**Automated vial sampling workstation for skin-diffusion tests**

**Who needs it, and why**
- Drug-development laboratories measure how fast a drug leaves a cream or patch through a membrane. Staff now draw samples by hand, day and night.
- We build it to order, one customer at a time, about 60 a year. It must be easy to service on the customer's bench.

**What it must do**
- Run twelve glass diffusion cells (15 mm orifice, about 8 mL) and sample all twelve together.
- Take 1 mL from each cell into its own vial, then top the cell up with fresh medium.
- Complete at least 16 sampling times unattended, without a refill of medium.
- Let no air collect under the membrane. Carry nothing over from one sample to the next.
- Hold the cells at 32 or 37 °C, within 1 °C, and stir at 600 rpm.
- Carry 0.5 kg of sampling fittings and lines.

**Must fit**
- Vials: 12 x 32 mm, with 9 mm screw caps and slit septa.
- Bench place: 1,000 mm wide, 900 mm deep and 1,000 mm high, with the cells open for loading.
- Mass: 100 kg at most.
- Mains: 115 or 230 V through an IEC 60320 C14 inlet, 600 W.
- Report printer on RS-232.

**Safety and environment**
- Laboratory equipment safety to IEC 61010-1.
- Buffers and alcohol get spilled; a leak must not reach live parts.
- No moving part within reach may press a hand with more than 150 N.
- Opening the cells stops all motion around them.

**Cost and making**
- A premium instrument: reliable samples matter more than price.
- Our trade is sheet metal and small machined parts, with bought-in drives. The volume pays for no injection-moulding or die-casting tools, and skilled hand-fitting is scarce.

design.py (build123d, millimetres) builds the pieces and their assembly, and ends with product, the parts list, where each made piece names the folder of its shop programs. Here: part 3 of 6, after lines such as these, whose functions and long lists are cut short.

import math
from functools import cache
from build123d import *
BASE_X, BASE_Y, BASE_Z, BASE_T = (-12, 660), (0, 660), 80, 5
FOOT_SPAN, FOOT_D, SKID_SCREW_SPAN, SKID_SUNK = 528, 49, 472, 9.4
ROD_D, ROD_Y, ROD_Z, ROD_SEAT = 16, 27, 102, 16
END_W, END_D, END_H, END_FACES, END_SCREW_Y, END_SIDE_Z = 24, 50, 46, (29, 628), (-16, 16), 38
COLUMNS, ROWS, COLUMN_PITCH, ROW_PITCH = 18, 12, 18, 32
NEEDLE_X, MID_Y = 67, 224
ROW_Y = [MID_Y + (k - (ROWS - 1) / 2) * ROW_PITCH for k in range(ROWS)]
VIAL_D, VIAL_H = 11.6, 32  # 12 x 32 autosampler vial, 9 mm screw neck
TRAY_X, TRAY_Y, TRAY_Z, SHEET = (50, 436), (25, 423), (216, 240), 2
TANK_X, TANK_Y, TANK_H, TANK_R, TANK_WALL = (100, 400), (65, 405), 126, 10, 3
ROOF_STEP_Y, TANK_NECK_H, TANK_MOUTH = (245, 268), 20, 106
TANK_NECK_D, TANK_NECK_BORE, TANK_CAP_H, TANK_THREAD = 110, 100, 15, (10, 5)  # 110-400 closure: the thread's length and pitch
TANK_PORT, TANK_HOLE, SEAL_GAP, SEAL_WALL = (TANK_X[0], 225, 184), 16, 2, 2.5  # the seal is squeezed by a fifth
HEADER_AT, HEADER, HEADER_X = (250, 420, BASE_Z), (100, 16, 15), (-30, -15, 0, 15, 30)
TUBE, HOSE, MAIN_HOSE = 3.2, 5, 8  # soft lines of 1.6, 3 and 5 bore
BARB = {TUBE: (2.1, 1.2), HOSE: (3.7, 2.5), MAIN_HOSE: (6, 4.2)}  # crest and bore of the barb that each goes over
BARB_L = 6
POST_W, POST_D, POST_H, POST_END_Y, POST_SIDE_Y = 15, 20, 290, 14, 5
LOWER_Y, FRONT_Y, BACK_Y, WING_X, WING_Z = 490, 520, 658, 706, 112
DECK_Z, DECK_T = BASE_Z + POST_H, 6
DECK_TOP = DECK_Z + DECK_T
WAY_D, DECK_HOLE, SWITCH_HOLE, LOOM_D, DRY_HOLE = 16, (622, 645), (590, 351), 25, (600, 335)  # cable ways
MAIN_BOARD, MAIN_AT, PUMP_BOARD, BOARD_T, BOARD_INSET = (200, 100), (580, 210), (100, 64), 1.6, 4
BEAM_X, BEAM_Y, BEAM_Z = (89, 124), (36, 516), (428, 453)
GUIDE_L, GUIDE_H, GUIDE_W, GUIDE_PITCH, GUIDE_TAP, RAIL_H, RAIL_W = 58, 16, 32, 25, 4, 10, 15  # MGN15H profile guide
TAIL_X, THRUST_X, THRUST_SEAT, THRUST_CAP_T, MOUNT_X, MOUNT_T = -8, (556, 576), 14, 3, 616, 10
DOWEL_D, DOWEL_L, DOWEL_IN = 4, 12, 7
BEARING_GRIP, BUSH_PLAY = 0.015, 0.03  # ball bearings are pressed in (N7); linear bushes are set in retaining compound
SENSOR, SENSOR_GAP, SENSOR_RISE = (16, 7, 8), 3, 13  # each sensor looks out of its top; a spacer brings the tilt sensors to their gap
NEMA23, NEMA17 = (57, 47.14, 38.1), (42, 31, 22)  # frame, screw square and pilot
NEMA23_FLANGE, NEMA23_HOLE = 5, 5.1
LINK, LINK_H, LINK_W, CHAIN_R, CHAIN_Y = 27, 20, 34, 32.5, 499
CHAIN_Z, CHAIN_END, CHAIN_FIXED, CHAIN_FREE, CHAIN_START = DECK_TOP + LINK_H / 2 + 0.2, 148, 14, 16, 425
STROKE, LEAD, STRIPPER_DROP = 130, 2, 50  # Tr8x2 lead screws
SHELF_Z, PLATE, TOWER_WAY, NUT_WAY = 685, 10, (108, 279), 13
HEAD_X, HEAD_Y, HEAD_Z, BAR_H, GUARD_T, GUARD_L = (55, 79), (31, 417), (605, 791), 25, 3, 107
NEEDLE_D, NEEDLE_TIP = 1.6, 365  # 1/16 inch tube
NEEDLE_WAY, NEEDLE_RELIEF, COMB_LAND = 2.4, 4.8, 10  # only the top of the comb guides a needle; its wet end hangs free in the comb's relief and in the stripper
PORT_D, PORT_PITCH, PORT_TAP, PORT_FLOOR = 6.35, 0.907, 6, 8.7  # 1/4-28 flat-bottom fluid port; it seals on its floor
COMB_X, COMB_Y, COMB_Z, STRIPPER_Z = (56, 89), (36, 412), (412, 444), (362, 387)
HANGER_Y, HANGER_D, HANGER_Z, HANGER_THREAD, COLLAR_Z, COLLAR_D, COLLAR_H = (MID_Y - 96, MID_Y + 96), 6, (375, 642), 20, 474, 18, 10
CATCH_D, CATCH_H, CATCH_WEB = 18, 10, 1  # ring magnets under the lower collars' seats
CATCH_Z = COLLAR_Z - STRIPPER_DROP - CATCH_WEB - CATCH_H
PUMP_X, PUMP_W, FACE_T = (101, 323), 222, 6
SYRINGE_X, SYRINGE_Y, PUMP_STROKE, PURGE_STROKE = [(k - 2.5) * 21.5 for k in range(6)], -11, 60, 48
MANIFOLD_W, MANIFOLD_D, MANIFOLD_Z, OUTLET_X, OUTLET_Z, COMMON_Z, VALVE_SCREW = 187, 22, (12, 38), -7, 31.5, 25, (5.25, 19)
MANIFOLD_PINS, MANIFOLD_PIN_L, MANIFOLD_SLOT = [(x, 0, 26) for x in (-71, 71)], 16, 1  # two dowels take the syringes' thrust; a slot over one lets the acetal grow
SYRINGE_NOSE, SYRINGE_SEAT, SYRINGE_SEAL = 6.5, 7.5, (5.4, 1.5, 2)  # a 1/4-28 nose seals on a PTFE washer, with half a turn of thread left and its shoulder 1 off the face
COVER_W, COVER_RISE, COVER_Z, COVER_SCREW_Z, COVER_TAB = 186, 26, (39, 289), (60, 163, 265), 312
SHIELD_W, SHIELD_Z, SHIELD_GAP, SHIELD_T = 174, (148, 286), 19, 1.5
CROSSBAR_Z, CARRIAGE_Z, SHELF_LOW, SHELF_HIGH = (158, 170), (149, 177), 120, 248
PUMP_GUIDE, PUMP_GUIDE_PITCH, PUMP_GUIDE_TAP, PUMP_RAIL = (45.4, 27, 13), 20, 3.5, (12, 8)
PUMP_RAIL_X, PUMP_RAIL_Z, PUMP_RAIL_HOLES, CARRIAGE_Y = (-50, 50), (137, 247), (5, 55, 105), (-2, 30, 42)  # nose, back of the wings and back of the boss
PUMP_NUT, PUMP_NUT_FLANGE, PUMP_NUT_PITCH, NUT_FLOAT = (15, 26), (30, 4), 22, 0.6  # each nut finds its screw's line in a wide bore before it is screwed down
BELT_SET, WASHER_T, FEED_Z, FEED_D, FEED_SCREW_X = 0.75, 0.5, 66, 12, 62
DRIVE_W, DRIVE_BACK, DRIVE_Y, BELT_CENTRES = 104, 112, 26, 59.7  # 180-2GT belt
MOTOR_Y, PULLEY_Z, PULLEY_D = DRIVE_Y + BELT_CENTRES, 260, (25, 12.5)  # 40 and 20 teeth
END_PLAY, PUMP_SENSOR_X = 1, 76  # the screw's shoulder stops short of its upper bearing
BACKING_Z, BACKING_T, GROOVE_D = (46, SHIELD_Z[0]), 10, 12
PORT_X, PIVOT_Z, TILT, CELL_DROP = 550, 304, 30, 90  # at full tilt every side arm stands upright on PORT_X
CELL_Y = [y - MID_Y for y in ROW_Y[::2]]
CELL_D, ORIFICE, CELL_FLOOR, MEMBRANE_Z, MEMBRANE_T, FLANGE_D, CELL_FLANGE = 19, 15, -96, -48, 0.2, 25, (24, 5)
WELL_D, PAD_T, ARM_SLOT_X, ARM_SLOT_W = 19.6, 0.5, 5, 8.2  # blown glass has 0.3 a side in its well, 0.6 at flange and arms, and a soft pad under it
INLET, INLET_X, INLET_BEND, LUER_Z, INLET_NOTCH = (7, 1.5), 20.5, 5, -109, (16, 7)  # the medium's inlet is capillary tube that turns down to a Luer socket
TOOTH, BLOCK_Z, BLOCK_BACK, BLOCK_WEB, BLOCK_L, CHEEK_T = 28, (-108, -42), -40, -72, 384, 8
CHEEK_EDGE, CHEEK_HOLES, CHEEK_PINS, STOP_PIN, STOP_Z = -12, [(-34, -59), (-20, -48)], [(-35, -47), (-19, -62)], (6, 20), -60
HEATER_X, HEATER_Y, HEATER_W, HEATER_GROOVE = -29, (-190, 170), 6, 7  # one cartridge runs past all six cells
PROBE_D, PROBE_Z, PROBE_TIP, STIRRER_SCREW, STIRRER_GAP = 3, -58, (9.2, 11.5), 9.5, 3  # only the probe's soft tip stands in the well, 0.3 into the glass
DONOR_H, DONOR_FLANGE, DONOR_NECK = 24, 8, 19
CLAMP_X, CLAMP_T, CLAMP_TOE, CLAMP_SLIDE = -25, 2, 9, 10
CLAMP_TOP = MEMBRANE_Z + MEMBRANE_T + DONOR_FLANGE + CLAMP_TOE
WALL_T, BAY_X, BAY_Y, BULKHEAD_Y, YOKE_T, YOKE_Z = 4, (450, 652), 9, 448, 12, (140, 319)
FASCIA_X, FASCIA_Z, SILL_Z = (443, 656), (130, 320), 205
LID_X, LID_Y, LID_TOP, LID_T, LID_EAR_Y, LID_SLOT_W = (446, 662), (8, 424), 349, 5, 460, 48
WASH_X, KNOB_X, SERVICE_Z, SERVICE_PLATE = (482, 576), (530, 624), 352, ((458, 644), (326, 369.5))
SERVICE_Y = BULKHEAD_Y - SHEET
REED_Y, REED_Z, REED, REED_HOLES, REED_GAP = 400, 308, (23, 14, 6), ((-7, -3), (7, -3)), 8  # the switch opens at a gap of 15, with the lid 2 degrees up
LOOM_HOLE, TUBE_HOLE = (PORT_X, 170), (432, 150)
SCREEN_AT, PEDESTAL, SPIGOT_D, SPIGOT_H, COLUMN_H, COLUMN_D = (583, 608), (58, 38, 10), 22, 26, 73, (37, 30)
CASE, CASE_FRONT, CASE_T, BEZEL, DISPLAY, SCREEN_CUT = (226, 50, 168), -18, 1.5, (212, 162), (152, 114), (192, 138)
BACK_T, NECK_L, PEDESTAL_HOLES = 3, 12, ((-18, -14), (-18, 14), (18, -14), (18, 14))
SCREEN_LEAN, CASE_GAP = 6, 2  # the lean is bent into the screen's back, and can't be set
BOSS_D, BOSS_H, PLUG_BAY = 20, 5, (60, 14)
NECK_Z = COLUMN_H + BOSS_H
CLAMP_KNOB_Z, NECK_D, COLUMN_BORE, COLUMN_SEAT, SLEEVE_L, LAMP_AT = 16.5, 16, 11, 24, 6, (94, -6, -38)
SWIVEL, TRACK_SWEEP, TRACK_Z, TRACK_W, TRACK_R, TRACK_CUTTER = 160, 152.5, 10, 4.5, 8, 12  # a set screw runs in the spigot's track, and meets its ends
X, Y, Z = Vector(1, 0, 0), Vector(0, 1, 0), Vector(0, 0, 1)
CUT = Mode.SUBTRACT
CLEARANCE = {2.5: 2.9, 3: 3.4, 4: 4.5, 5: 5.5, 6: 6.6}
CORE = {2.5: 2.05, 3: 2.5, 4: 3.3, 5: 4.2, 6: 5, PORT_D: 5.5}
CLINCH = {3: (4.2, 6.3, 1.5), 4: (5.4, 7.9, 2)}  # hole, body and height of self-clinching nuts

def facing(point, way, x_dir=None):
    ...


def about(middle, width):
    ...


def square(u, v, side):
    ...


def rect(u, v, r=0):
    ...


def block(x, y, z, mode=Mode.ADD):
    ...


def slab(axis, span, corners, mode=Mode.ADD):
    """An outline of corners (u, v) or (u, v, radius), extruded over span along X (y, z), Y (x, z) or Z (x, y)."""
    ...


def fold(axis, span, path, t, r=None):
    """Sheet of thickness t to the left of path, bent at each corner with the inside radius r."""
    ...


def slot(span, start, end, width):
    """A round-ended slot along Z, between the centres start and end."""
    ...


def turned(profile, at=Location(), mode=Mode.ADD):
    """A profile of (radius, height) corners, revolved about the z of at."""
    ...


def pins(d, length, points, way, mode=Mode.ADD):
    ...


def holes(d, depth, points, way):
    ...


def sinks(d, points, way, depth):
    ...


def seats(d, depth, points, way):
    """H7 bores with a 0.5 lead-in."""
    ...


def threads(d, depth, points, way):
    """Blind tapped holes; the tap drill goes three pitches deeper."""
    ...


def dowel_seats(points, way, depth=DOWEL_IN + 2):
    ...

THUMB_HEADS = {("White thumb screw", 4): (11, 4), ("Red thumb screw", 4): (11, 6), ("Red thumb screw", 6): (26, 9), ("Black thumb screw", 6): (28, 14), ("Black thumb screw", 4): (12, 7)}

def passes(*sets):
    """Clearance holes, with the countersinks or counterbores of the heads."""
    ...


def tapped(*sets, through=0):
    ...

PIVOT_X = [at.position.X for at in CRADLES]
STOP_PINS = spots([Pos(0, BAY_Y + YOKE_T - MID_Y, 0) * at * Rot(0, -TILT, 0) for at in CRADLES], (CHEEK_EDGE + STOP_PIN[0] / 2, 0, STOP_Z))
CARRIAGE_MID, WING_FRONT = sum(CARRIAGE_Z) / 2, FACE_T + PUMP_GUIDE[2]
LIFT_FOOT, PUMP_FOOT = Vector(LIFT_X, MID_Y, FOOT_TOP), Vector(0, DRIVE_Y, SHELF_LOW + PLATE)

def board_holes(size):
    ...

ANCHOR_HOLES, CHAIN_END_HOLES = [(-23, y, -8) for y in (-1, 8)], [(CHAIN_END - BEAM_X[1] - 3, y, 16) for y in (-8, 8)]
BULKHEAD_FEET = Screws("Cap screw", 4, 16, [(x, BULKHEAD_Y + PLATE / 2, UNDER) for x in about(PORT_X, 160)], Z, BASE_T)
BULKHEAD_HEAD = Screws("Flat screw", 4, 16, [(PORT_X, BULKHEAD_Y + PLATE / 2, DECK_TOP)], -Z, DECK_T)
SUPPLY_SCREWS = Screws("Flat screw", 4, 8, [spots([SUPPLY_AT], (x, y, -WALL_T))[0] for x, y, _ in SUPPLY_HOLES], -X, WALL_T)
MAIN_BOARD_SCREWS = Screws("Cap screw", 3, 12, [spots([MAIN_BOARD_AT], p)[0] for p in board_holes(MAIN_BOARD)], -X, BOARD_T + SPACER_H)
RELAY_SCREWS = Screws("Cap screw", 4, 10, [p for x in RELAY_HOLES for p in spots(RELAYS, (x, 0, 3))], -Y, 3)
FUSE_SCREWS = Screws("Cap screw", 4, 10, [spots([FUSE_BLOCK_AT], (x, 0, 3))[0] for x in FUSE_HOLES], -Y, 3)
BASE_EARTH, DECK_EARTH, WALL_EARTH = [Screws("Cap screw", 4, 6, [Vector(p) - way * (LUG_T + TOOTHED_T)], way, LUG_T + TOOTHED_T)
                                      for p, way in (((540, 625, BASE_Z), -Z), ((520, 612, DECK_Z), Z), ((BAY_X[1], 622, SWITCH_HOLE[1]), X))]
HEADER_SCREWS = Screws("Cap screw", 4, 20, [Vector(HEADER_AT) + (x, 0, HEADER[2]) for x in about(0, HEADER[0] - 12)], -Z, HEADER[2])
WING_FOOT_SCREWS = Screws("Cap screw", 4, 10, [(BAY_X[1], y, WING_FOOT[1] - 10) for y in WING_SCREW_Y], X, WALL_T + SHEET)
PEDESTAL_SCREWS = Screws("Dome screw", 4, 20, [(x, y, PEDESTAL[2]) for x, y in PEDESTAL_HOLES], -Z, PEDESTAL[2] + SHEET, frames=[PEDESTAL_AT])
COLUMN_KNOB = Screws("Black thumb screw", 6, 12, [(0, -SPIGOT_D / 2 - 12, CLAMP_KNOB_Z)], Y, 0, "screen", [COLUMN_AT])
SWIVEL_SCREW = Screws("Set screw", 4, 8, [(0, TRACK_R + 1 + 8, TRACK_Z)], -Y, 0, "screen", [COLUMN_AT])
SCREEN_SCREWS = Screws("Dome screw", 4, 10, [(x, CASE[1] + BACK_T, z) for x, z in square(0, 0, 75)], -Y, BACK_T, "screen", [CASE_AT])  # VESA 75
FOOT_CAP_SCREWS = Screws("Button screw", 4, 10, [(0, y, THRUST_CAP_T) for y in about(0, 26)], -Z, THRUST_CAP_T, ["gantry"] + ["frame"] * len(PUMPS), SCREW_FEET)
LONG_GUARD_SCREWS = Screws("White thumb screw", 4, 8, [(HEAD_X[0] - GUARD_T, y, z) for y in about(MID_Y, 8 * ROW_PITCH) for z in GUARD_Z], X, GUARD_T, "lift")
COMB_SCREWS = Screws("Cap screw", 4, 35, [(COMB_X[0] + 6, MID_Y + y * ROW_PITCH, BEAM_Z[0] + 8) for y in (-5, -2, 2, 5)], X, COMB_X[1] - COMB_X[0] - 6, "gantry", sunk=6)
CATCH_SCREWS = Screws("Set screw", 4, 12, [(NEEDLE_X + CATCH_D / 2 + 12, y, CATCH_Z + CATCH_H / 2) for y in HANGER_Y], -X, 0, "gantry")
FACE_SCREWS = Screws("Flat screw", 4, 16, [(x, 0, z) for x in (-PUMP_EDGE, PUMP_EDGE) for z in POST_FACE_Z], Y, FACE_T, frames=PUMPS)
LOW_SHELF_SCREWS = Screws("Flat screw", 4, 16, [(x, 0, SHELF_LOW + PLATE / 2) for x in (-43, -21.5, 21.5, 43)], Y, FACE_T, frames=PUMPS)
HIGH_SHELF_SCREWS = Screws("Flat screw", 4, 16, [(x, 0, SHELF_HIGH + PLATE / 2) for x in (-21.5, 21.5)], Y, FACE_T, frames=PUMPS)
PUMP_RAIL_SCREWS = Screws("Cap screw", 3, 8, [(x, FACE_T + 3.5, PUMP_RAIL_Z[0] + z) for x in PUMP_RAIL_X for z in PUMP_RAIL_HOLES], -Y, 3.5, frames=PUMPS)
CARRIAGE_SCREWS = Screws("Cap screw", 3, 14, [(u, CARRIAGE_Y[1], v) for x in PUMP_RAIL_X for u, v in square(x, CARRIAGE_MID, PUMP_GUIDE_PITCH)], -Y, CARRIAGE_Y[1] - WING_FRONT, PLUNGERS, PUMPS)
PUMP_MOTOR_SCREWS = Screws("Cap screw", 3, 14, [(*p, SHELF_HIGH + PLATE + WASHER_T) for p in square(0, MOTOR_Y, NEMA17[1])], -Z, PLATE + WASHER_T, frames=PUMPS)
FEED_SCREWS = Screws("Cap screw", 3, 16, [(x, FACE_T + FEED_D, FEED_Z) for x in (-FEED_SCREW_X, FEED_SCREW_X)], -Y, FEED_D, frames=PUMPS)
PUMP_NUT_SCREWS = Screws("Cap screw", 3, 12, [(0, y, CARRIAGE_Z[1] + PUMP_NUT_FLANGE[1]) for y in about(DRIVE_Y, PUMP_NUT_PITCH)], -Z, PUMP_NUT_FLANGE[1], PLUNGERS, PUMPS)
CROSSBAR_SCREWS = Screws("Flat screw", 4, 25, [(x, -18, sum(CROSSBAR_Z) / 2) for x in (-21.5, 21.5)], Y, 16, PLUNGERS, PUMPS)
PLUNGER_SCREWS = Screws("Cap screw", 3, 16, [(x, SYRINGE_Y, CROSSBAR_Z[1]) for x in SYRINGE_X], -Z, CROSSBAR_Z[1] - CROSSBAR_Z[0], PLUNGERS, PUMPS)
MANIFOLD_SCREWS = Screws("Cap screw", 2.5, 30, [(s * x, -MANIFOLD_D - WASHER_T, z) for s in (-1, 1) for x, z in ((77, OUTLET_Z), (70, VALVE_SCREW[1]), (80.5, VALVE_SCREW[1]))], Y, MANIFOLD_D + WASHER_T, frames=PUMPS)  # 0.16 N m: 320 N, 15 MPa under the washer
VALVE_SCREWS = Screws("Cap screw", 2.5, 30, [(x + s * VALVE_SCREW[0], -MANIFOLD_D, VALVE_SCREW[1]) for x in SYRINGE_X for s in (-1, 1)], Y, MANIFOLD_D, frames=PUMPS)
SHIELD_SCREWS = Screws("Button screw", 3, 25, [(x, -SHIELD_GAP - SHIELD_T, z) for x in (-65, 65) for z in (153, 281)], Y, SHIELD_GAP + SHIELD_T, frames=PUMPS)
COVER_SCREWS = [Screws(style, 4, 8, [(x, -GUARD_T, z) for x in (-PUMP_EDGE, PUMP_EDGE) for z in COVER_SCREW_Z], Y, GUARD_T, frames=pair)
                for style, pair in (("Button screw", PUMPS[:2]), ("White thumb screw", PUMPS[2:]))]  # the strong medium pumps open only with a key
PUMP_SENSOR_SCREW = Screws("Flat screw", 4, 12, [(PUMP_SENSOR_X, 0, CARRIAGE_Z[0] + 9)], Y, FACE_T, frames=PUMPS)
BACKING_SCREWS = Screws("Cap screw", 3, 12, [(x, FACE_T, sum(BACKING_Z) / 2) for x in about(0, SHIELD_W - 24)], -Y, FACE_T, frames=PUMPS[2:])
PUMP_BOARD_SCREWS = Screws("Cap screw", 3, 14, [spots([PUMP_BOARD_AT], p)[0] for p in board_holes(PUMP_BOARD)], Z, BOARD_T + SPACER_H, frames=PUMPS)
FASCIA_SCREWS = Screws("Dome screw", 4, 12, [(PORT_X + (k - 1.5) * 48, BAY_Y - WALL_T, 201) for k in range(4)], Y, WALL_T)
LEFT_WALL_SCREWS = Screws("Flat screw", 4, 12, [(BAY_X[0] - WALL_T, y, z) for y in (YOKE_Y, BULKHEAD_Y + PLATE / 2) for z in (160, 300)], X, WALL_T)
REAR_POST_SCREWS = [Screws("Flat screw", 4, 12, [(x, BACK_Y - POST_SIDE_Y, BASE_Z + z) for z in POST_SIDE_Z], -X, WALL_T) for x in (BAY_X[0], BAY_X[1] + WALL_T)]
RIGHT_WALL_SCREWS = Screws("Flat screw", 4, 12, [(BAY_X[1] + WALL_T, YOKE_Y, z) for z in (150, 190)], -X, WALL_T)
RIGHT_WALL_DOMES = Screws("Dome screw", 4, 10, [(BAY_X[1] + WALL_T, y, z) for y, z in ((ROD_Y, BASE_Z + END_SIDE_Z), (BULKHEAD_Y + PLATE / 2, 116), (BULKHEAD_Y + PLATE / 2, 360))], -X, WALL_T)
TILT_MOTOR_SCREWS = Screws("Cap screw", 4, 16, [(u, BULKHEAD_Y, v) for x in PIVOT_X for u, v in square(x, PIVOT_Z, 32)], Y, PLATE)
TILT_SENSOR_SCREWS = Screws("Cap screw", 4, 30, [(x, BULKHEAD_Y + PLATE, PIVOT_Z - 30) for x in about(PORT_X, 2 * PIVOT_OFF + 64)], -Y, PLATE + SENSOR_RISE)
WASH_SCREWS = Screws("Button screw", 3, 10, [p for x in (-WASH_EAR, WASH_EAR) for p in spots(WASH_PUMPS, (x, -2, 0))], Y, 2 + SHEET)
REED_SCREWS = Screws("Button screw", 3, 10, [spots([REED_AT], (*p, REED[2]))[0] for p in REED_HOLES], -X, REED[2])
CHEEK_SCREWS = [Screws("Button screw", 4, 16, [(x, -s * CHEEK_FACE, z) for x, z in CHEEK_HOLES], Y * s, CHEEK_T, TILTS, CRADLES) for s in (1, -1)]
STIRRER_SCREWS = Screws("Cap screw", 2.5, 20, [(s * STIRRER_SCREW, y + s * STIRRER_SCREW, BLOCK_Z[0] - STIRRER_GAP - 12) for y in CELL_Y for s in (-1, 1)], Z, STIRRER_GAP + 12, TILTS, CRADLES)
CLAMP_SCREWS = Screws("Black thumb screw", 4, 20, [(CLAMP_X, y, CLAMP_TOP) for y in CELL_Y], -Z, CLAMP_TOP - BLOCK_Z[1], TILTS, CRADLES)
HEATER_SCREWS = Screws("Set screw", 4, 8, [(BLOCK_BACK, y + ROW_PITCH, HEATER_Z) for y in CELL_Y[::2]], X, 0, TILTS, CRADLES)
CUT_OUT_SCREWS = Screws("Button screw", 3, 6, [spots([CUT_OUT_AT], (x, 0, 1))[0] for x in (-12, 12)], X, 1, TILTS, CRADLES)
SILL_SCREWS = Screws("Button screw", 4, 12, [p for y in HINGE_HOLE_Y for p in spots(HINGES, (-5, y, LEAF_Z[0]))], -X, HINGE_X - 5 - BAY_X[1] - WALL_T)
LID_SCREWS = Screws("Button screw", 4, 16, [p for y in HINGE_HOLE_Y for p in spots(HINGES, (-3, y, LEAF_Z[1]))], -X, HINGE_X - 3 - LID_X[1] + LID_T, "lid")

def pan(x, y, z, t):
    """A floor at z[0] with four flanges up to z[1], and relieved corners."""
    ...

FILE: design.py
def make_long_guard():
    with BuildPart() as p:
        slab(X, (HEAD_X[0] - GUARD_T, HEAD_X[0]), rect(HEAD_Y, HEAD_Z, 1))
        passes(LONG_GUARD_SCREWS)
    return p.part


def make_needle_guide():
    with BuildPart() as p:
        block(COMB_X, COMB_Y, COMB_Z)
        holes(NEEDLE_WAY, COMB_LAND, [(NEEDLE_X, y, COMB_Z[1]) for y in ROW_Y], -Z)
        sinks(2 * NEEDLE_WAY, [(NEEDLE_X, y, COMB_Z[1]) for y in ROW_Y], -Z, 1.5)
        holes(NEEDLE_RELIEF, COMB_Z[1] - COMB_Z[0] - COMB_LAND, [(NEEDLE_X, y, COMB_Z[0]) for y in ROW_Y], Z)
        holes(COLLAR_D + 1, COMB_Z[1] - COLLAR_Z + STRIPPER_DROP, [(NEEDLE_X, y, COMB_Z[1]) for y in HANGER_Y], -Z)  # the collars land here
        holes(HANGER_D + 0.15, COMB_Z[1] - COMB_Z[0], [(NEEDLE_X, y, COMB_Z[0]) for y in HANGER_Y], Z)
        holes(CATCH_D + 0.2, CATCH_Z + CATCH_H - COMB_Z[0], [(NEEDLE_X, y, COMB_Z[0]) for y in HANGER_Y], Z)  # the magnets pull up against the web
        holes(4, COMB_X[1] - NEEDLE_X, [(COMB_X[1], q.Y, q.Z) for q in CATCH_SCREWS.points], -X)
        passes(COMB_SCREWS)
    return p.part


def make_stripper_bar():
    with BuildPart() as p:
        block(about(NEEDLE_X, 22), (COMB_Y[0] - 10, COMB_Y[1]), STRIPPER_Z)
        holes(NEEDLE_RELIEF, STRIPPER_Z[1] - STRIPPER_Z[0], [(NEEDLE_X, y, STRIPPER_Z[0]) for y in ROW_Y], Z)
        sinks(7, [(NEEDLE_X, y, STRIPPER_Z[1]) for y in ROW_Y], -Z, 1.5)
        threads(6, 14, [(NEEDLE_X, y, STRIPPER_Z[1]) for y in HANGER_Y], -Z)
    return p.part


def make_hanger_rod():
    with BuildPart() as p:
        pins(HANGER_D, HANGER_Z[1] - HANGER_Z[0], [(0, 0, 0)], Z)
        chamfer(p.edges().filter_by(GeomType.CIRCLE), 0.5)
    return p.part


# ================================================================ syringe pump
def make_pump_face():
    with BuildPart() as p:
        slab(Y, (0, FACE_T), rect(about(0, PUMP_W), (0, POST_H)))
        slab(Y, (0, FACE_T), rect((-65, 65), (9, MANIFOLD_Z[1]), 2), CUT)  # the valves pass here
        slab(Y, (0, FACE_T), rect((-32, 32), (CARRIAGE_Z[0] - 0.5, CARRIAGE_Z[1] + PUMP_STROKE + 2), 1), CUT)
        passes(FACE_SCREWS, LOW_SHELF_SCREWS, HIGH_SHELF_SCREWS, PUMP_SENSOR_SCREW, BACKING_SCREWS)
        tapped(MANIFOLD_SCREWS, SHIELD_SCREWS, COVER_SCREWS[0], FEED_SCREWS, PUMP_RAIL_SCREWS, through=FACE_T)
        dowel_seats(MANIFOLD_PINS, Y, FACE_T)
    return p.part


def drive_shelf(z, inner, way):
    """A shelf behind the pump's face, with the seat of a 625 bearing in its inner face."""
    slab(Z, (z, z + PLATE), rect(about(0, DRIVE_W), (FACE_T, DRIVE_BACK), 3))
    seats(16 - BEARING_GRIP, 5, [(0, DRIVE_Y, inner)], way)
    holes(NUT_WAY, PLATE, [(0, DRIVE_Y, inner)], way)


def make_pump_lower_shelf():
    with BuildPart() as p:
        drive_shelf(SHELF_LOW, SHELF_LOW + PLATE, -Z)
        tapped(LOW_SHELF_SCREWS)
        tapped(PUMP_BOARD_SCREWS, through=PLATE)
        holes(FOOT_CAP_SCREWS.d, PLATE, [PUMP_FOOT + q for q in FOOT_CAP_SCREWS.entries], -Z)
    return p.part


def make_pump_upper_shelf():
    with BuildPart() as p:
        drive_shelf(SHELF_HIGH, SHELF_HIGH, Z)
        holes(NEMA17[2] + 2 * BELT_SET, PLATE, [(0, MOTOR_Y, SHELF_HIGH)], Z)  # NEMA 17, with room to tension the belt
        holes(3 + 2 * BELT_SET, PLATE, PUMP_MOTOR_SCREWS.entries, Z)
        tapped(HIGH_SHELF_SCREWS)
    return p.part


def make_pump_carriage():
    """A nose that reaches through the pump's face, a wing on each guide, and a boss for the nut."""
    (nose, wing, back), boss = CARRIAGE_Y, PUMP_NUT_FLANGE[0] / 2 + 3
    left, ear = PUMP_RAIL_X[0] - PUMP_GUIDE[1] / 2 - 2, PUMP_SENSOR_X + SENSOR[0] / 2  # the ear passes before the home sensor
    with BuildPart() as p:
        slab(Z, CARRIAGE_Z, [(-29, nose), (29, nose), (29, WING_FRONT, 6.5), (ear, WING_FRONT, 1), (ear, wing, 1), (boss, wing, 6.5), (boss, back, 3),
                             (-boss, back, 3), (-boss, wing, 6.5), (left, wing, 1), (left, WING_FRONT, 1), (-29, WING_FRONT, 6.5)])
        holes(PUMP_NUT[0] + NUT_FLOAT, CARRIAGE_Z[1] - CARRIAGE_Z[0], [(0, DRIVE_Y, CARRIAGE_Z[1])], -Z)
        passes(CARRIAGE_SCREWS)
        tapped(PUMP_NUT_SCREWS, CROSSBAR_SCREWS)
    return p.part


def make_crossbar():
    with BuildPart() as p:
        block((-61, 61), (-18, -2), CROSSBAR_Z)
        passes(CROSSBAR_SCREWS, PLUNGER_SCREWS)
    return p.part


PIN_SEAT_L = MANIFOLD_PIN_L - FACE_T + 1


def make_manifold():
    outlets = [(x + OUTLET_X, -MANIFOLD_D, OUTLET_Z) for x in SYRINGE_X]
    barrels = [(x, SYRINGE_Y, MANIFOLD_Z[1]) for x in SYRINGE_X]
    with BuildPart() as p:
        block(about(0, MANIFOLD_W), (-MANIFOLD_D, 0), MANIFOLD_Z)
        holes(PORT_D, PORT_TAP, barrels, -Z)
        holes(CORE[PORT_D], SYRINGE_SEAT, barrels, -Z)
        holes(1.5, MANIFOLD_Z[1] - COMMON_Z + 1, barrels, -Z)
        holes(1.2, -SYRINGE_Y, [(x, 0, COMMON_Z) for x in SYRINGE_X], -Y)  # to each valve's common port
        threads(PORT_D, PORT_TAP, outlets, Y)
        holes(2.1, MANIFOLD_D, outlets, Y)
        passes(MANIFOLD_SCREWS, VALVE_SCREWS)
        dowel_seats(MANIFOLD_PINS[:1], -Y, PIN_SEAT_L)
        with BuildSketch(Plane(MANIFOLD_PINS[1], x_dir=X, z_dir=-Y)):
            SlotCenterToCenter(MANIFOLD_SLOT, DOWEL_D)
        extrude(amount=PIN_SEAT_L, mode=CUT)
    return p.part


def make_syringe_backing():
    with BuildPart() as p:
        block(about(0, SHIELD_W), (-BACKING_T, 0), BACKING_Z)
        holes(GROOVE_D, BACKING_Z[1] - BACKING_Z[0], [(x, SYRINGE_Y, BACKING_Z[0]) for x in SYRINGE_X], Z)
        tapped(BACKING_SCREWS)
    return p.part


def make_pump_shield():
    with BuildPart() as p:
        slab(Y, (-SHIELD_GAP - SHIELD_T, -SHIELD_GAP), rect(about(0, SHIELD_W), SHIELD_Z, 2))
        passes(SHIELD_SCREWS)
    return p.part


def pump_cover():
    edge, side = PUMP_W / 2 - 0.3, COVER_W / 2
    fold(Z, COVER_Z, [(-edge, -GUARD_T), (-side, -GUARD_T), (-side, -COVER_RISE), (side, -COVER_RISE), (side, -GUARD_T), (edge, -GUARD_T)], GUARD_T)
    passes(COVER_SCREWS[0])


def make_sample_cover():
    with BuildPart() as p:
        pump_cover()
    return p.part


def make_media_cover():
    left, right = about(0, COVER_W - 14)
    with BuildPart() as p:
        pump_cover()
        slab(Y, (-COVER_RISE, GUARD_T - COVER_RISE), [(left, COVER_Z[1]), (right, COVER_Z[1]), (right, COVER_TAB, 9), (left, COVER_TAB, 9)])  # shields the chain
    return p.part


def make_cover_top():
    """Keeps fingers out of a medium pump; cemented onto its cover, behind the tab."""
    with BuildPart() as p:
        slab(Z, (COVER_Z[1], COVER_Z[1] + GUARD_T), rect(about(0, COVER_W), (GUARD_T - COVER_RISE, -0.5), 3))
    return p.part


def board(size):
    with BuildPart() as p:
        slab(Z, (0, BOARD_T), rect(about(0, size[0]), about(0, size[1])))
        holes(3.2, BOARD_T, board_holes(size), -Z)
    return p.part


def make_pump_board():
    return board(PUMP_BOARD)


def make_controller_board():
    return board(MAIN_BOARD)


# ================================================================ cell unit
def pivot_seats(y, way, depth):
    seats(19 - BEARING_GRIP, 5, [(x, y, PIVOT_Z) for x in PIVOT_X], way)  # 6800
    holes(15, depth, [(x, y, PIVOT_Z) for x in PIVOT_X], way)


def make_bulkhead():
    with BuildPart() as p:
        slab(Y, (BULKHEAD_Y, BULKHEAD_Y + PLATE), rect(BAY_X, (BASE_Z, DECK_Z)))
        pivot_seats(BULKHEAD_Y, Y, PLATE)
        holes(25, PLATE, [(x, BULKHEAD_Y, SERVICE_Z) for x in WASH_X], Y)
        holes(LOOM_D, PLATE, [(LOOM_HOLE[0], BULKHEAD_Y, LOOM_HOLE[1])], Y)
        holes(10, PLATE, [(x, BULKHEAD_Y, SERVICE_Z) for x in KNOB_X], Y)  # M10
        passes(TILT_MOTOR_SCREWS, TILT_SENSOR_SCREWS)
        tapped(WASH_SCREWS, RELAY_SCREWS, FUSE_SCREWS, through=PLATE)
        tapped(BULKHEAD_FEET, BULKHEAD_HEAD, LEFT_WALL_SCREWS, RIGHT_WALL_DOMES)
    return p.part


def make_service_plate():
    with BuildPart() as p:
        slab(Y, (SERVICE_Y, BULKHEAD_Y), rect(*SERVICE_PLATE, 10))
        holes(25, SHEET, [(x, SERVICE_Y, SERVICE_Z) for x in WASH_X], Y)
        holes(10.5, SHEET, [(x, SERVICE_Y, SERVICE_Z) for x in KNOB_X], Y)
        passes(WASH_SCREWS)
    return p.part


def make_yoke():
    with BuildPart() as p:
        slab(Y, (BAY_Y, BAY_Y + YOKE_T), [(BAY_X[0], YOKE_Z[0]), (BAY_X[1], YOKE_Z[0]), (BAY_X[1], YOKE_Z[1], 12), (BAY_X[0], YOKE_Z[1])])
        pivot_seats(BAY_Y + YOKE_T, -Y, YOKE_T)
        seats(STOP_PIN[0], YOKE_T, STOP_PINS, -Y)
        tapped(FASCIA_SCREWS, through=YOKE_T)
        tapped(LEFT_WALL_SCREWS, RIGHT_WALL_SCREWS)
    return p.part


def make_fascia():
    with BuildPart() as p:
        slab(Y, (BAY_Y - WALL_T, BAY_Y), [(FASCIA_X[0], FASCIA_Z[0]), (FASCIA_X[1], FASCIA_Z[0]), (FASCIA_X[1], FASCIA_Z[1], 13), (FASCIA_X[0], FASCIA_Z[1], 4)])
        passes(FASCIA_SCREWS)
    return p.part


def make_left_wall():
    """Runs on to the back panel, and there parts the pumps from the electrics."""
    arch_y, arch_z, top, outside = ROD_Y + END_D / 2 + 6, FASCIA_Z[0], FASCIA_Z[1], BAY_X[0] - WALL_T  # the bush block passes under the arch
    with BuildPart() as p:
        slab(X, (outside, BAY_X[0]), [(arch_y, BASE_Z), (BACK_Y, BASE_Z), (BACK_Y, DECK_Z), (LOWER_Y, DECK_Z), (LOWER_Y, DECK_TOP), (BULKHEAD_Y - 2, DECK_TOP), (BULKHEAD_Y - 2, top),
                                      (BAY_Y, top), (BAY_Y, arch_z), (arch_y, arch_z, 3)])
        passes(LEFT_WALL_SCREWS, REAR_POST_SCREWS[0])
        tapped(MAIN_BOARD_SCREWS, REED_SCREWS, through=WALL_T)
        holes(20, WALL_T, [(outside, *TUBE_HOLE)], X)
        holes(LOOM_D, WALL_T, [(outside, *DRY_HOLE)], X)
    return p.part


def make_right_wall():
    step, ear = FASCIA_Z[0] - 0.5, BULKHEAD_Y - 2
    with BuildPart() as p:
        slab(X, (BAY_X[1], BAY_X[1] + WALL_T), [(2, BASE_Z), (BACK_Y, BASE_Z), (BACK_Y, DECK_Z), (FRONT_Y + SHEET, DECK_Z), (FRONT_Y + SHEET, DECK_TOP), (ear, DECK_TOP), (ear, SILL_Z),
                                                (BAY_Y, SILL_Z), (BAY_Y, step), (2, step)])
        passes(RIGHT_WALL_SCREWS, RIGHT_WALL_DOMES, REAR_POST_SCREWS[1], SUPPLY_SCREWS, WING_FOOT_SCREWS)
        tapped(SILL_SCREWS, WALL_EARTH, through=WALL_T)
        holes(WAY_D, WALL_T, [(BAY_X[1], *SWITCH_HOLE)], X)
    return p.part


def make_lid():
    hem = SILL_Z + 2
    with BuildPart() as p:
        fold(Y, LID_Y, [(LID_X[1], hem), (LID_X[1], LID_TOP), (LID_X[0], LID_TOP), (LID_X[0], FASCIA_Z[1])], LID_T)
        slab(X, (LID_X[1] - LID_T, LID_X[1]), [(LID_Y[1], hem), (LID_EAR_Y, hem, 2), (LID_EAR_Y, FASCIA_Z[1], 2), (LID_Y[1], FASCIA_Z[1])])
        slab(Z, (LID_TOP - LID_T, LID_TOP), rect(about(PORT_X, LID_SLOT_W), (LID_Y[0] + 14, LID_Y[1] - 9), 10), CUT)
        passes(LID_SCREWS)
    return p.part


INLET_NOTCHES = [(-TOOTH / 2, y + ROW_PITCH, BLOCK_WEB - 1) for y in CELL_Y]


def make_heater_block():
    """A spine with six teeth; the teeth of the two blocks pass between each other as they tilt."""
    half, (low, top) = TOOTH / 2, BLOCK_Z
    wells = [(0, y, top) for y in CELL_Y]
    with BuildPart() as p:
        block((BLOCK_BACK, -half), about(0, BLOCK_L), (BLOCK_WEB, top))
        block(about(HEATER_X, HEATER_W), about(0, BLOCK_L), (BLOCK_WEB, BLOCK_WEB + HEATER_GROOVE), CUT)
        for y in CELL_Y:
            block((-half, half), about(y, TOOTH), BLOCK_Z)
            slab(X, (ARM_SLOT_X, half), rect(about(y, ARM_SLOT_W), (CELL_FLOOR + 0.5, top + 10), 3), CUT)  # clocks the side arm to the needle
        holes(*INLET_NOTCH, INLET_NOTCHES, -X)  # room for the other block's inlets at full tilt
        seats(FLANGE_D + 0.2, top - MEMBRANE_Z + CELL_FLANGE[1] + 1, wells, -Z)  # centres membrane and donor, and warms them and the cell's flange
        holes(WELL_D, top - CELL_FLOOR + PAD_T, wells, -Z)
        holes(WELL_D, CELL_FLOOR - 2 - low, [(0, y, low) for y in CELL_Y], Z)  # drive magnets
        holes(PROBE_D + 0.1, -BLOCK_BACK, [(BLOCK_BACK, y, PROBE_Z) for y in CELL_Y], X)
        for s in (1, -1):
            dowel_seats([(x, -s * BLOCK_L / 2, z) for x, z in CHEEK_PINS], Y * s)
        tapped(*CHEEK_SCREWS, STIRRER_SCREWS, CLAMP_SCREWS, CUT_OUT_SCREWS)
        tapped(HEATER_SCREWS, through=HEATER_X - BLOCK_BACK)
    return p.part


def make_cheek():
    span, back, foot = about(0, CHEEK_T), BLOCK_BACK - 3, BLOCK_WEB - 2
    with BuildPart() as p:
        slab(Y, span, [(12, 14, 8), (-16, 14, 8), (back, -44, 4), (back, foot, 3), (CHEEK_EDGE, foot, 3), (CHEEK_EDGE, -42, 6), (12, -14, 8)])
        seats(10, CHEEK_T, [(0, span[0], 0)], Y)
        holes(4, 14, [(0, 0, 14)], -Z)
        holes(CLEARANCE[4], CHEEK_T, [(x, span[0], z) for x, z in CHEEK_HOLES], Y)
        dowel_seats([(x, span[0], z) for x, z in CHEEK_PINS], Y, CHEEK_T)
    return p.part


STUB_PROFILE = [(4.5, 0), (5, 0.5), (5, 5), (6.25, 5), (6.25, 8), (5.01, 8), (5.01, 15.5), (4.5, 16)]
HUB_PROFILE = [(1.525, 0), (8.5, 0), (8.5, 8), (7.55, 8), (7.55, 5), (1.525, 5)]
DONOR_PROFILE = [(ORIFICE / 2, 0), (FLANGE_D / 2, 0), (FLANGE_D / 2, DONOR_FLANGE), (DONOR_NECK / 2, DONOR_FLANGE), (DONOR_NECK / 2, DONOR_H - 0.5), (DONOR_NECK / 2 - 0.5, DONOR_H), (ORIFICE / 2, DONOR_H)]


def make_stub_shaft():
    with BuildPart() as p:
        turned([(0, 0), *STUB_PROFILE, (0, STUB_PROFILE[-1][1])])
    return p.part


def make_magnet_hub():
    with BuildPart() as p:
        turned(HUB_PROFILE)
    return p.part


def make_donor():
    with BuildPart() as p:
        turned(DONOR_PROFILE)
    return p.part


def make_cell_clamp():
    """A strap that stands on its heel; its two toes press the donor's flange across its axis, whatever the membrane's thickness. Loosened, it slides back clear of the donor."""
    heel = BLOCK_BACK + 1
    with BuildPart() as p:
        fold(Y, about(0, TOOTH), [(CLAMP_T / 2, CLAMP_TOP - CLAMP_TOE), (CLAMP_T / 2, CLAMP_TOP), (heel, CLAMP_TOP), (heel, BLOCK_Z[1])], CLAMP_T)
        slot((BLOCK_Z[1], CLAMP_TOP), (CLAMP_X, 0), (CLAMP_X + CLAMP_SLIDE, 0), CLEARANCE[4])
        slab(Z, (BLOCK_Z[1], CLAMP_TOP), rect((-DONOR_NECK / 2 - 0.5, TOOTH), about(0, DONOR_NECK + 1), 6), CUT)
    return p.part


# ================================================================ screen
def make_pedestal():
    with BuildPart() as p:
        slab(Z, (0, PEDESTAL[2]), rect(about(0, PEDESTAL[0]), about(0, PEDESTAL[1]), 4))
        pins(SPIGOT_D - 0.06, SPIGOT_H, [(0, 0, PEDESTAL[2])], Z)
        holes(12, PEDESTAL[2] + SPIGOT_H, [(0, 0, 0)], Z)
        with BuildSketch(Plane.XY.offset(PEDESTAL[2] + TRACK_Z)) as track:
            with BuildLine(mode=Mode.PRIVATE) as sweep:
                CenterArc((0, 0), TRACK_R + TRACK_CUTTER / 2, 90 - TRACK_SWEEP, 2 * TRACK_SWEEP)
            SlotArc(sweep.edge(), TRACK_CUTTER)
        extrude(track.sketch, TRACK_W / 2, both=True, mode=CUT)
        passes(PEDESTAL_SCREWS)
    return p.part


NECK_PROFILE = [(NECK_D / 2 - 0.8, NECK_Z + NECK_L), (NECK_D / 2, NECK_Z + NECK_L - 0.8), (NECK_D / 2, NECK_Z + 2), (NECK_D / 2 - 0.8, NECK_Z + 2), (NECK_D / 2 - 0.8, NECK_Z)]  # M16 x 1
COLUMN_PROFILE = [(BOSS_D / 2, NECK_Z), (BOSS_D / 2, COLUMN_H), (COLUMN_D[1] / 2, COLUMN_H), (COLUMN_D[0] / 2, 0)]


def make_column():
    with BuildPart() as p:
        turned([(COLUMN_BORE / 2, NECK_Z + NECK_L), *NECK_PROFILE, *COLUMN_PROFILE, (COLUMN_BORE / 2, 0)])
        seats(COLUMN_SEAT, SPIGOT_H + 1, [(0, 0, 0)], Z)  # two plain bushes
        tapped(COLUMN_KNOB, through=16)
        holes(SWIVEL_SCREW.d, COLUMN_D[0] / 2, [(0, 0, TRACK_Z)], Y)
    return p.part


def make_screen_case():
    """Drawn face down: z runs from the front face to the back."""
    with BuildPart() as p:
        pan(about(0, CASE[0]), about(0, CASE[2]), (0, CASE[1]), CASE_T)
        slab(Z, (0, CASE_T), rect(about(0, SCREEN_CUT[0]), about(0, SCREEN_CUT[1]), 1), CUT)
        holes(BOSS_D + 2, CASE_T, [(0, CASE[2] / 2, -CASE_FRONT)], -Y)
    return p.part


def make_screen_back():
    """Carries the touch panel; its foot is clamped under the column's nut."""
    back, level, upright = CASE[1] + BACK_T, Y.rotate(Axis.X, SCREEN_LEAN), Z.rotate(Axis.X, SCREEN_LEAN)
    seat = Vector(0, -CASE_FRONT, -CASE[2] / 2) + upright * (BOSS_H - CASE_GAP)
    toe, heel = seat - level * 13, seat + level * ((back - seat.Y) / level.Y)
    with BuildPart() as p:
        fold(X, about(0, CASE[0] - 16), [(toe.Y, toe.Z), (back, heel.Z), (back, 0)], BACK_T)
        slab(Y, (CASE[1], back), rect(about(0, CASE[0]), (heel.Z + 3 * BACK_T, CASE[2] / 2), 2))
        holes(NECK_D + 0.4, BACK_T, [seat], upright)
        passes(SCREEN_SCREWS)
    return p.part


# ================================================================ bought parts
ORIGIN = [(0, 0, 0)]


def hexagon(across, z, mode=Mode.ADD):
    slab(Z, z, [(across / math.sqrt(3) * math.cos(k * math.pi / 3), across / math.sqrt(3) * math.sin(k * math.pi / 3)) for k in range(6)], mode)


def ring(outer, inner, length):
    with BuildPart() as p:
        pins(outer, length, ORIGIN, Z)
        if inner:
            holes(inner, length, ORIGIN, Z)
    return p.part


def barbs(line, points, way):
    crest, bore = BARB[line]
    for q in points:
        turned([(bore / 2, 0), (0.42 * crest, 0), (0.42 * crest, BARB_L / 2), (crest / 2, BARB_L / 2), (0.39 * crest, BARB_L), (bore / 2, BARB_L)], facing(q, way))

def make_screw(style, d, length):
    r, key = d / 2, {2.5: 2, 3: 2.5, 4: 3, 5: 4, 6: 5}[d]
    shank = [(0, -length), (0.4 * d, -length), (r, 0.1 * d - length)]
    with BuildPart() as p:
        if style == "Cap screw":
            head = {2.5: 4.5, 3: 5.5, 4: 7, 5: 8.5}[d] / 2
            turned([*shank, (r, 0), (head, 0), (head, 0.9 * d), (head - 0.1 * d, d), (0, d)])
            hexagon(key, (0.45 * d, d), CUT)
        elif style == "Flat screw":
            turned([*shank, (r, -0.62 * d), (1.12 * d, 0), (0, 0)])
            hexagon(0.62 * d, (-0.44 * d, 0), CUT)
        elif style == "Set screw":
            turned([*shank, (r, 0), (0, 0)])
            hexagon(0.5 * d, (-0.4 * d, 0), CUT)
        elif (style, d) in THUMB_HEADS:
            head, high = THUMB_HEADS[style, d]
            turned([*shank, (r, 0), (head / 2, 0), (head / 2, high), (0, high)])
            fillet(p.edges().sort_by(Axis.Z)[-1], high / 3)
        else:
            turned([*shank, (r, 0), (0.95 * d, 0), (0.95 * d, 0.08 * d), (0.72 * d, 0.38 * d), (0.39 * d, 0.55 * d), (0, 0.55 * d)])
            hexagon(0.6 * d, (0.22 * d, d), CUT)
    return p.part


def make_nut(d, across, high):
    with BuildPart() as p:
        hexagon(across, (0, high))
        turned([(d / 2, 0), (across / 2, 0), (0.6 * across, 0.06 * across), (0.6 * across, high - 0.06 * across), (across / 2, high), (d / 2, high)], mode=Mode.INTERSECT)
    return p.part


def make_lock_nut(d, across, body, high):
    with BuildPart() as p:
        add(make_nut(d, across, body))
        turned([(d / 2, body), (0.47 * across, body), (0.4 * across, high), (d / 2, high)])  # collar with the nylon ring
    return p.part


def make_clinch_nut(d):
    hole, body, high = CLINCH[d]
    with BuildPart() as p:
        turned([(d / 2, -0.9), (hole / 2, -0.9), (hole / 2, 0), (body / 2, 0), (body / 2, high), (d / 2, high)])
    return p.part


def make_bearing(d, outside, width):
    """Inner and outer ring."""
    return ring(d + 0.325 * (outside - d), d, width), ring(outside, d + 0.375 * (outside - d), width)


def make_foot_pad():
    with BuildPart() as p:
        turned([(0, 0), (FOOT_D / 2 - 1, 0), (FOOT_D / 2, 1), (FOOT_D / 2, 8), (21, 12), (12.5, 19), (11.5, 24), (5, 24), (5, 14), (0, 14)])
    return p.part


def make_foot_stud():
    with BuildPart() as p:
        pins(10, 58, [(0, 0, 14)], Z)
        hexagon(14, (24, 32))
    return p.part


def make_vial():
    r = VIAL_D / 2
    with BuildPart() as p:
        turned([(0, 0), (r, 0), (r, 22), (4.5, 25), (4.5, VIAL_H), (3, VIAL_H), (3, 24.5), (r - 1, 21.5), (r - 1, 1), (0, 1)])
    return p.part


def make_vial_cap():
    with BuildPart() as p:
        turned([(4.5, VIAL_H - 5.5), (6, VIAL_H - 5.5), (6, VIAL_H + 1), (2.75, VIAL_H + 1), (2.75, VIAL_H), (4.5, VIAL_H)])  # the slit septum is left out
    return p.part


def stepper_frame(frame, length, shaft_d):
    side, _, pilot = frame
    slab(Z, (-length, 0), rect(about(0, side), about(0, side), side / 12))
    pins(pilot - 0.04, 1.6, ORIGIN, Z)
    holes(shaft_d + 0.1, 22, [(0, 0, 1.6)], -Z)
    block(about(0, 16), (side / 2, side / 2 + 6), (2 - length, 10 - length))  # socket


def make_stepper():
    """NEMA 17, with its tapped face."""
    with BuildPart() as p:
        stepper_frame(NEMA17, 48, 5)
        holes(3, 6, [(*q, 0) for q in square(0, 0, NEMA17[1])], -Z)
    return p.part


def make_gantry_motor():
    """NEMA 23: plain holes in its flange, and behind it a flute at each corner for screw and key."""
    side, pitch, _ = NEMA23
    with BuildPart() as p:
        stepper_frame(NEMA23, 72, 8)
        for x, y in square(0, 0, side):
            slab(Z, (-72, -NEMA23_FLANGE), rect(about(x, 19), about(y, 19), 4), CUT)
        holes(NEMA23_HOLE, NEMA23_FLANGE, [(*q, 0) for q in square(0, 0, pitch)], -Z)
    return p.part


def make_stepper_rotor(shaft_d):
    with BuildPart() as p:
        pins(shaft_d, 45, [(0, 0, -20)], Z)
        block((shaft_d / 2 - 0.5, shaft_d), about(0, shaft_d), (11, 25), CUT)
    return p.part


def make_coupling(outer, bore, length, screws):
    """A beam coupling; between its hubs the bore clears the shafts. The helical slit is left out"""
    hub = screws.points[0].Z + screws.d
    with BuildPart() as p:
        add(ring(outer, bore, length))
        holes(bore + 1, length - 2 * hub, [(0, 0, hub)], Z)
        holes(screws.d, outer / 2, [(0, 0, q.Z) for q in screws.points], X)
    return p.part


def make_rail(length, hole_x, wide=RAIL_W, high=RAIL_H):
    with BuildPart() as p:
        block((0, length), about(0, wide), (0, high))
        for y in about(0, wide):
            block((0, length), about(y, 2), (high - 4, high - 1.5), CUT)
        holes(3.5, high, [(x, 0, 0) for x in hole_x], Z)
        holes(6, high, [(x, 0, high - 4.5) for x in hole_x], Z)
    return p.part


def make_guide_block(size=(GUIDE_L, GUIDE_W, GUIDE_H), rail=(RAIL_W, RAIL_H), pitch=GUIDE_PITCH, tap=GUIDE_TAP):
    span, high, channel = about(0, size[0]), size[2], about(0, rail[0] + 0.06)
    with BuildPart() as p:
        block(span, about(0, size[1]), (high // 4, high))
        block(span, channel, (0, rail[1] + 0.03), CUT)
        for y in channel:
            block(span, about(y, 1.9), about(rail[1] - 2.75, 2.42))
        holes(3, tap, [(*q, high) for q in square(0, 0, pitch)], -Z)
    return p.part


BALL_SCREW_X = TAIL_X + 12
BALL_SCREW_L = THRUST_X[1] - THRUST_SEAT - BALL_SCREW_X


def make_screw_shaft(d, journal, tail, length, head, flat):
    """A ball or lead screw with a journal at each end, and a flat at the driven one."""
    with BuildPart() as p:
        pins(journal, tail + length + head, [(0, 0, -tail)], Z)
        pins(d, length, ORIGIN, Z)
        block((journal / 2 - 0.5, d), about(0, d), (length + head - flat, length + head), CUT)
    return p.part


def make_ball_nut():
    with BuildPart() as p:
        pins(40, 8, ORIGIN, -Z)
        block((-15, 15), (-20, 20), (-8, 0), Mode.INTERSECT)
        pins(23.98, 28, ORIGIN, Z)
        holes(12.06, 40, [(0, 0, -8)], Z)
        holes(4.5, 8, [(0, y, 0) for y in about(0, 32)], -Z)
    return p.part


def make_lift_nut():
    """A plain flange nut: the head's weight keeps it on one flank."""
    with BuildPart() as p:
        turned([(4.03, -12), (5.08, -12), (5.08, 0), (11, 0), (11, 3.5), (4.03, 3.5)])
        holes(3.4, 3.5, [(0, y, 0) for y in about(0, 16)], Z)
    return p.part


def make_pump_nut():
    """An anti-backlash nut: flanged half, spring and take-up half, drawn as one"""
    (d, length), (flange, t) = PUMP_NUT, PUMP_NUT_FLANGE
    with BuildPart() as p:
        turned([(4.03, -length), (d / 2, -length), (d / 2, 4 - length), (d / 2 - 1, 4 - length), (d / 2 - 1, -6), (d / 2, -6), (d / 2, 0), (flange / 2, 0), (flange / 2, t), (4.03, t)])
        holes(3.4, t, [(0, y, 0) for y in about(0, PUMP_NUT_PITCH)], Z)
    return p.part


def make_pulley(d):
    r = d / 2
    with BuildPart() as p:
        turned([(2.5, 0), (8, 0), (8, 6), (r + 2, 6), (r + 2, 7), (r, 7), (r, 15), (r + 2, 15), (r + 2, 16), (2.5, 16)])
        holes(3, 8, [(0, 0, 3)], X)
    return p.part


def make_pump_belt():
    lean = math.asin((PULLEY_D[0] - PULLEY_D[1]) / 2 / BELT_CENTRES)
    with BuildPart() as p:
        for back, mode in ((1.4, Mode.ADD), (0.01, CUT)):
            wheels = [(y, d / 2 + back) for y, d in zip((DRIVE_Y, MOTOR_Y), PULLEY_D)]
            with BuildSketch(Plane.XY.offset(PULLEY_Z + 8)):
                for y, r in wheels:
                    with Locations((0, y)):
                        Circle(r)
                Polygon(*[(s * r * math.cos(lean), y + r * math.sin(lean)) for s, (y, r) in zip((1, 1, -1, -1), wheels + wheels[::-1])], align=None)
            extrude(amount=6, mode=mode)
    return p.part


def link_cheeks(x, eye):
    """Half a chain link: the outer cheeks with their eyes at x = 0, or the inner ones with their studs."""
    edge = LINK_W / 2
    for s in (1, -1):
        y = edge - 2 if eye else edge - 4.2
        block(x, sorted((s * y, s * (y + 2))), about(0, LINK_H))
        centre = x[0] if eye else x[1]
        pins(LINK_H, 2, [(centre, s * y, 0)], Y * s)
        if eye:
            holes(6.3, 2, [(centre, s * y, 0)], Y * s)
        else:
            pins(6, 4.2, [(centre, s * y, 0)], Y * s)


def make_chain_link():
    waist = about(LINK / 2, 6.4)
    with BuildPart() as p:
        block(waist, about(0, LINK_W), about(0, LINK_H))
        block(waist, about(0, LINK_W - 8.4), about(0, LINK_H - 4), CUT)
        link_cheeks((0, LINK / 2), True)
        link_cheeks((LINK / 2, LINK), False)
    return p.part


def make_chain_anchor():
    with BuildPart() as p:
        link_cheeks((-LINK, 0), False)
        block((-LINK, -11), about(0, LINK_W - 4.4), (DECK_TOP - CHAIN_Z, -8))
        holes(3.4, 3, ANCHOR_HOLES, -Z)
    return p.part


def make_chain_end():
    reach = CHAIN_END - BEAM_X[1]
    with BuildPart() as p:
        link_cheeks((0, reach), True)
        block((reach - 3, reach), about(0, LINK_W), (-LINK_H / 2, 21))
        holes(4.5, 3, CHAIN_END_HOLES, X)
    return p.part


def make_sensor():
    with BuildPart() as p:
        slab(Z, (0, SENSOR[2]), rect(about(0, SENSOR[0]), about(0, SENSOR[1]), 1))
        holes(4, SENSOR[2], ORIGIN, Z)
    return p.part


def make_lid_magnet():
    with BuildPart() as p:
        slab(Z, (0, REED[2]), rect(about(0, REED[0]), about(0, REED[1]), 1))
    return p.part


def make_lid_switch():
    with BuildPart() as p:
        add(make_lid_magnet())
        holes(3.4, REED[2], [(*q, 0) for q in REED_HOLES], Z)
    return p.part


def make_collar():
    with BuildPart() as p:
        add(ring(COLLAR_D, HANGER_D + 0.02, COLLAR_H))
        holes(4, COLLAR_D / 2, [(0, 0, COLLAR_H / 2)], -X)
    return p.part


def make_fitting(tube):
    nose = [(2.4, -PORT_FLOOR), (2.6, -4.5), (PORT_D / 2, -4.5), (PORT_D / 2, 1)]  # ferrule and thread; the head stands 1 off the face
    with BuildPart() as p:
        turned([(tube / 2, -PORT_FLOOR), *nose, (4.3, 1), (4.3, 9), (3.3, 11), (tube / 2, 11)])
    return p.part


def make_bath_barb(line):
    bore = BARB[line][1] / 2
    with BuildPart() as p:
        turned([(bore, -7), (PORT_D / 2, -7), (PORT_D / 2, 0), (5.5, 0), (5.5, 4), (bore, 4)])
        barbs(line, [(0, 0, 4)], Z)
    return p.part


def make_bath_elbow():
    with BuildPart() as p:
        pins(PORT_D, 7, ORIGIN, -Z)
        block((-5, 5), (-5, 5), (0, 10))
        barbs(TUBE, [(5, 0, 6)], X)
        holes(2, 14, [(0, 0, 7)], -Z)
        holes(BARB[TUBE][1], 5, [(0, 0, 6)], X)
    return p.part


NEEDLE_L = HEAD_Z[1] + 4 - NEEDLE_TIP


def make_needle():
    with BuildPart() as p:
        turned([(0.4, 0), (0.45, 0), (NEEDLE_D / 2, 2), (NEEDLE_D / 2, NEEDLE_L), (0.4, NEEDLE_L)])
    return p.part


def make_tank_seal():
    """A top-hat grommet."""
    r = 1.01 * TANK_HOLE / 2
    with BuildPart() as p:
        turned([(r - SEAL_WALL, -7), (r, -7), (r, 0), (r + 3, 0), (r + 3, 2), (r - SEAL_WALL, 2)])
    return p.part


def make_tank_connector():
    """The coupling with its plug in, pushed through its seal until the barb stands behind it."""
    r, bore = TANK_HOLE / 2 - SEAL_GAP, BARB[MAIN_HOSE][1] / 2
    with BuildPart() as p:
        turned([(bore, -11), (r - 1, -11), (r + 0.4, -7), (r, -7), (r, 2), (r + 2, 2), (8, 18), (5, 18), (5, 24), (bore, 24)])
        barbs(MAIN_HOSE, [(0, 0, 24)], Z)
        barbs(MAIN_HOSE, [(0, 0, -11)], -Z)
    return p.part


def make_header():
    with BuildPart() as p:
        block(about(0, HEADER[0]), about(0, HEADER[1]), (0, HEADER[2]))
        barbs(MAIN_HOSE, [(-HEADER[0] / 2, 0, HEADER[2] / 2)], -X)
        barbs(HOSE, [(x, 0, HEADER[2]) for x in HEADER_X[:-1]], Z)
        barbs(TUBE, [(HEADER_X[-1], 0, HEADER[2])], Z)
        holes(CLEARANCE[4], HEADER[2], [q - HEADER_AT for q in HEADER_SCREWS.points], -Z)
    return p.part


def make_tank_neck():
    r, bore, spigot = TANK_NECK_D / 2, TANK_NECK_BORE / 2, TANK_MOUTH / 2
    with BuildPart() as p:
        turned([(bore, -TANK_WALL), (spigot, -TANK_WALL), (spigot, 0), (r + 5, 0), (r + 5, 3), (r, 3), (r, TANK_NECK_H), (bore, TANK_NECK_H)])
    return p.part


def make_tank_cap():
    r = TANK_NECK_D / 2
    with BuildPart() as p:  # its liner and vent filter are left out
        turned([(0, 0), (r, 0), (r, -TANK_CAP_H), (r + 2.5, -TANK_CAP_H), (r + 2.5, 1.5), (r + 1.5, 2.5), (0, 2.5)])
        holes(1.5, 2.5, ORIGIN, Z)
    return p.part


def make_grommet(hole, length):
    r, bore = 1.015 * hole / 2, hole / 2 - 0.8
    with BuildPart() as p:
        turned([(bore, -length), (r, -length), (r, 0), (r + 1.2, 0), (r + 1.2, 0.8), (bore, 0.8)])
    return p.part
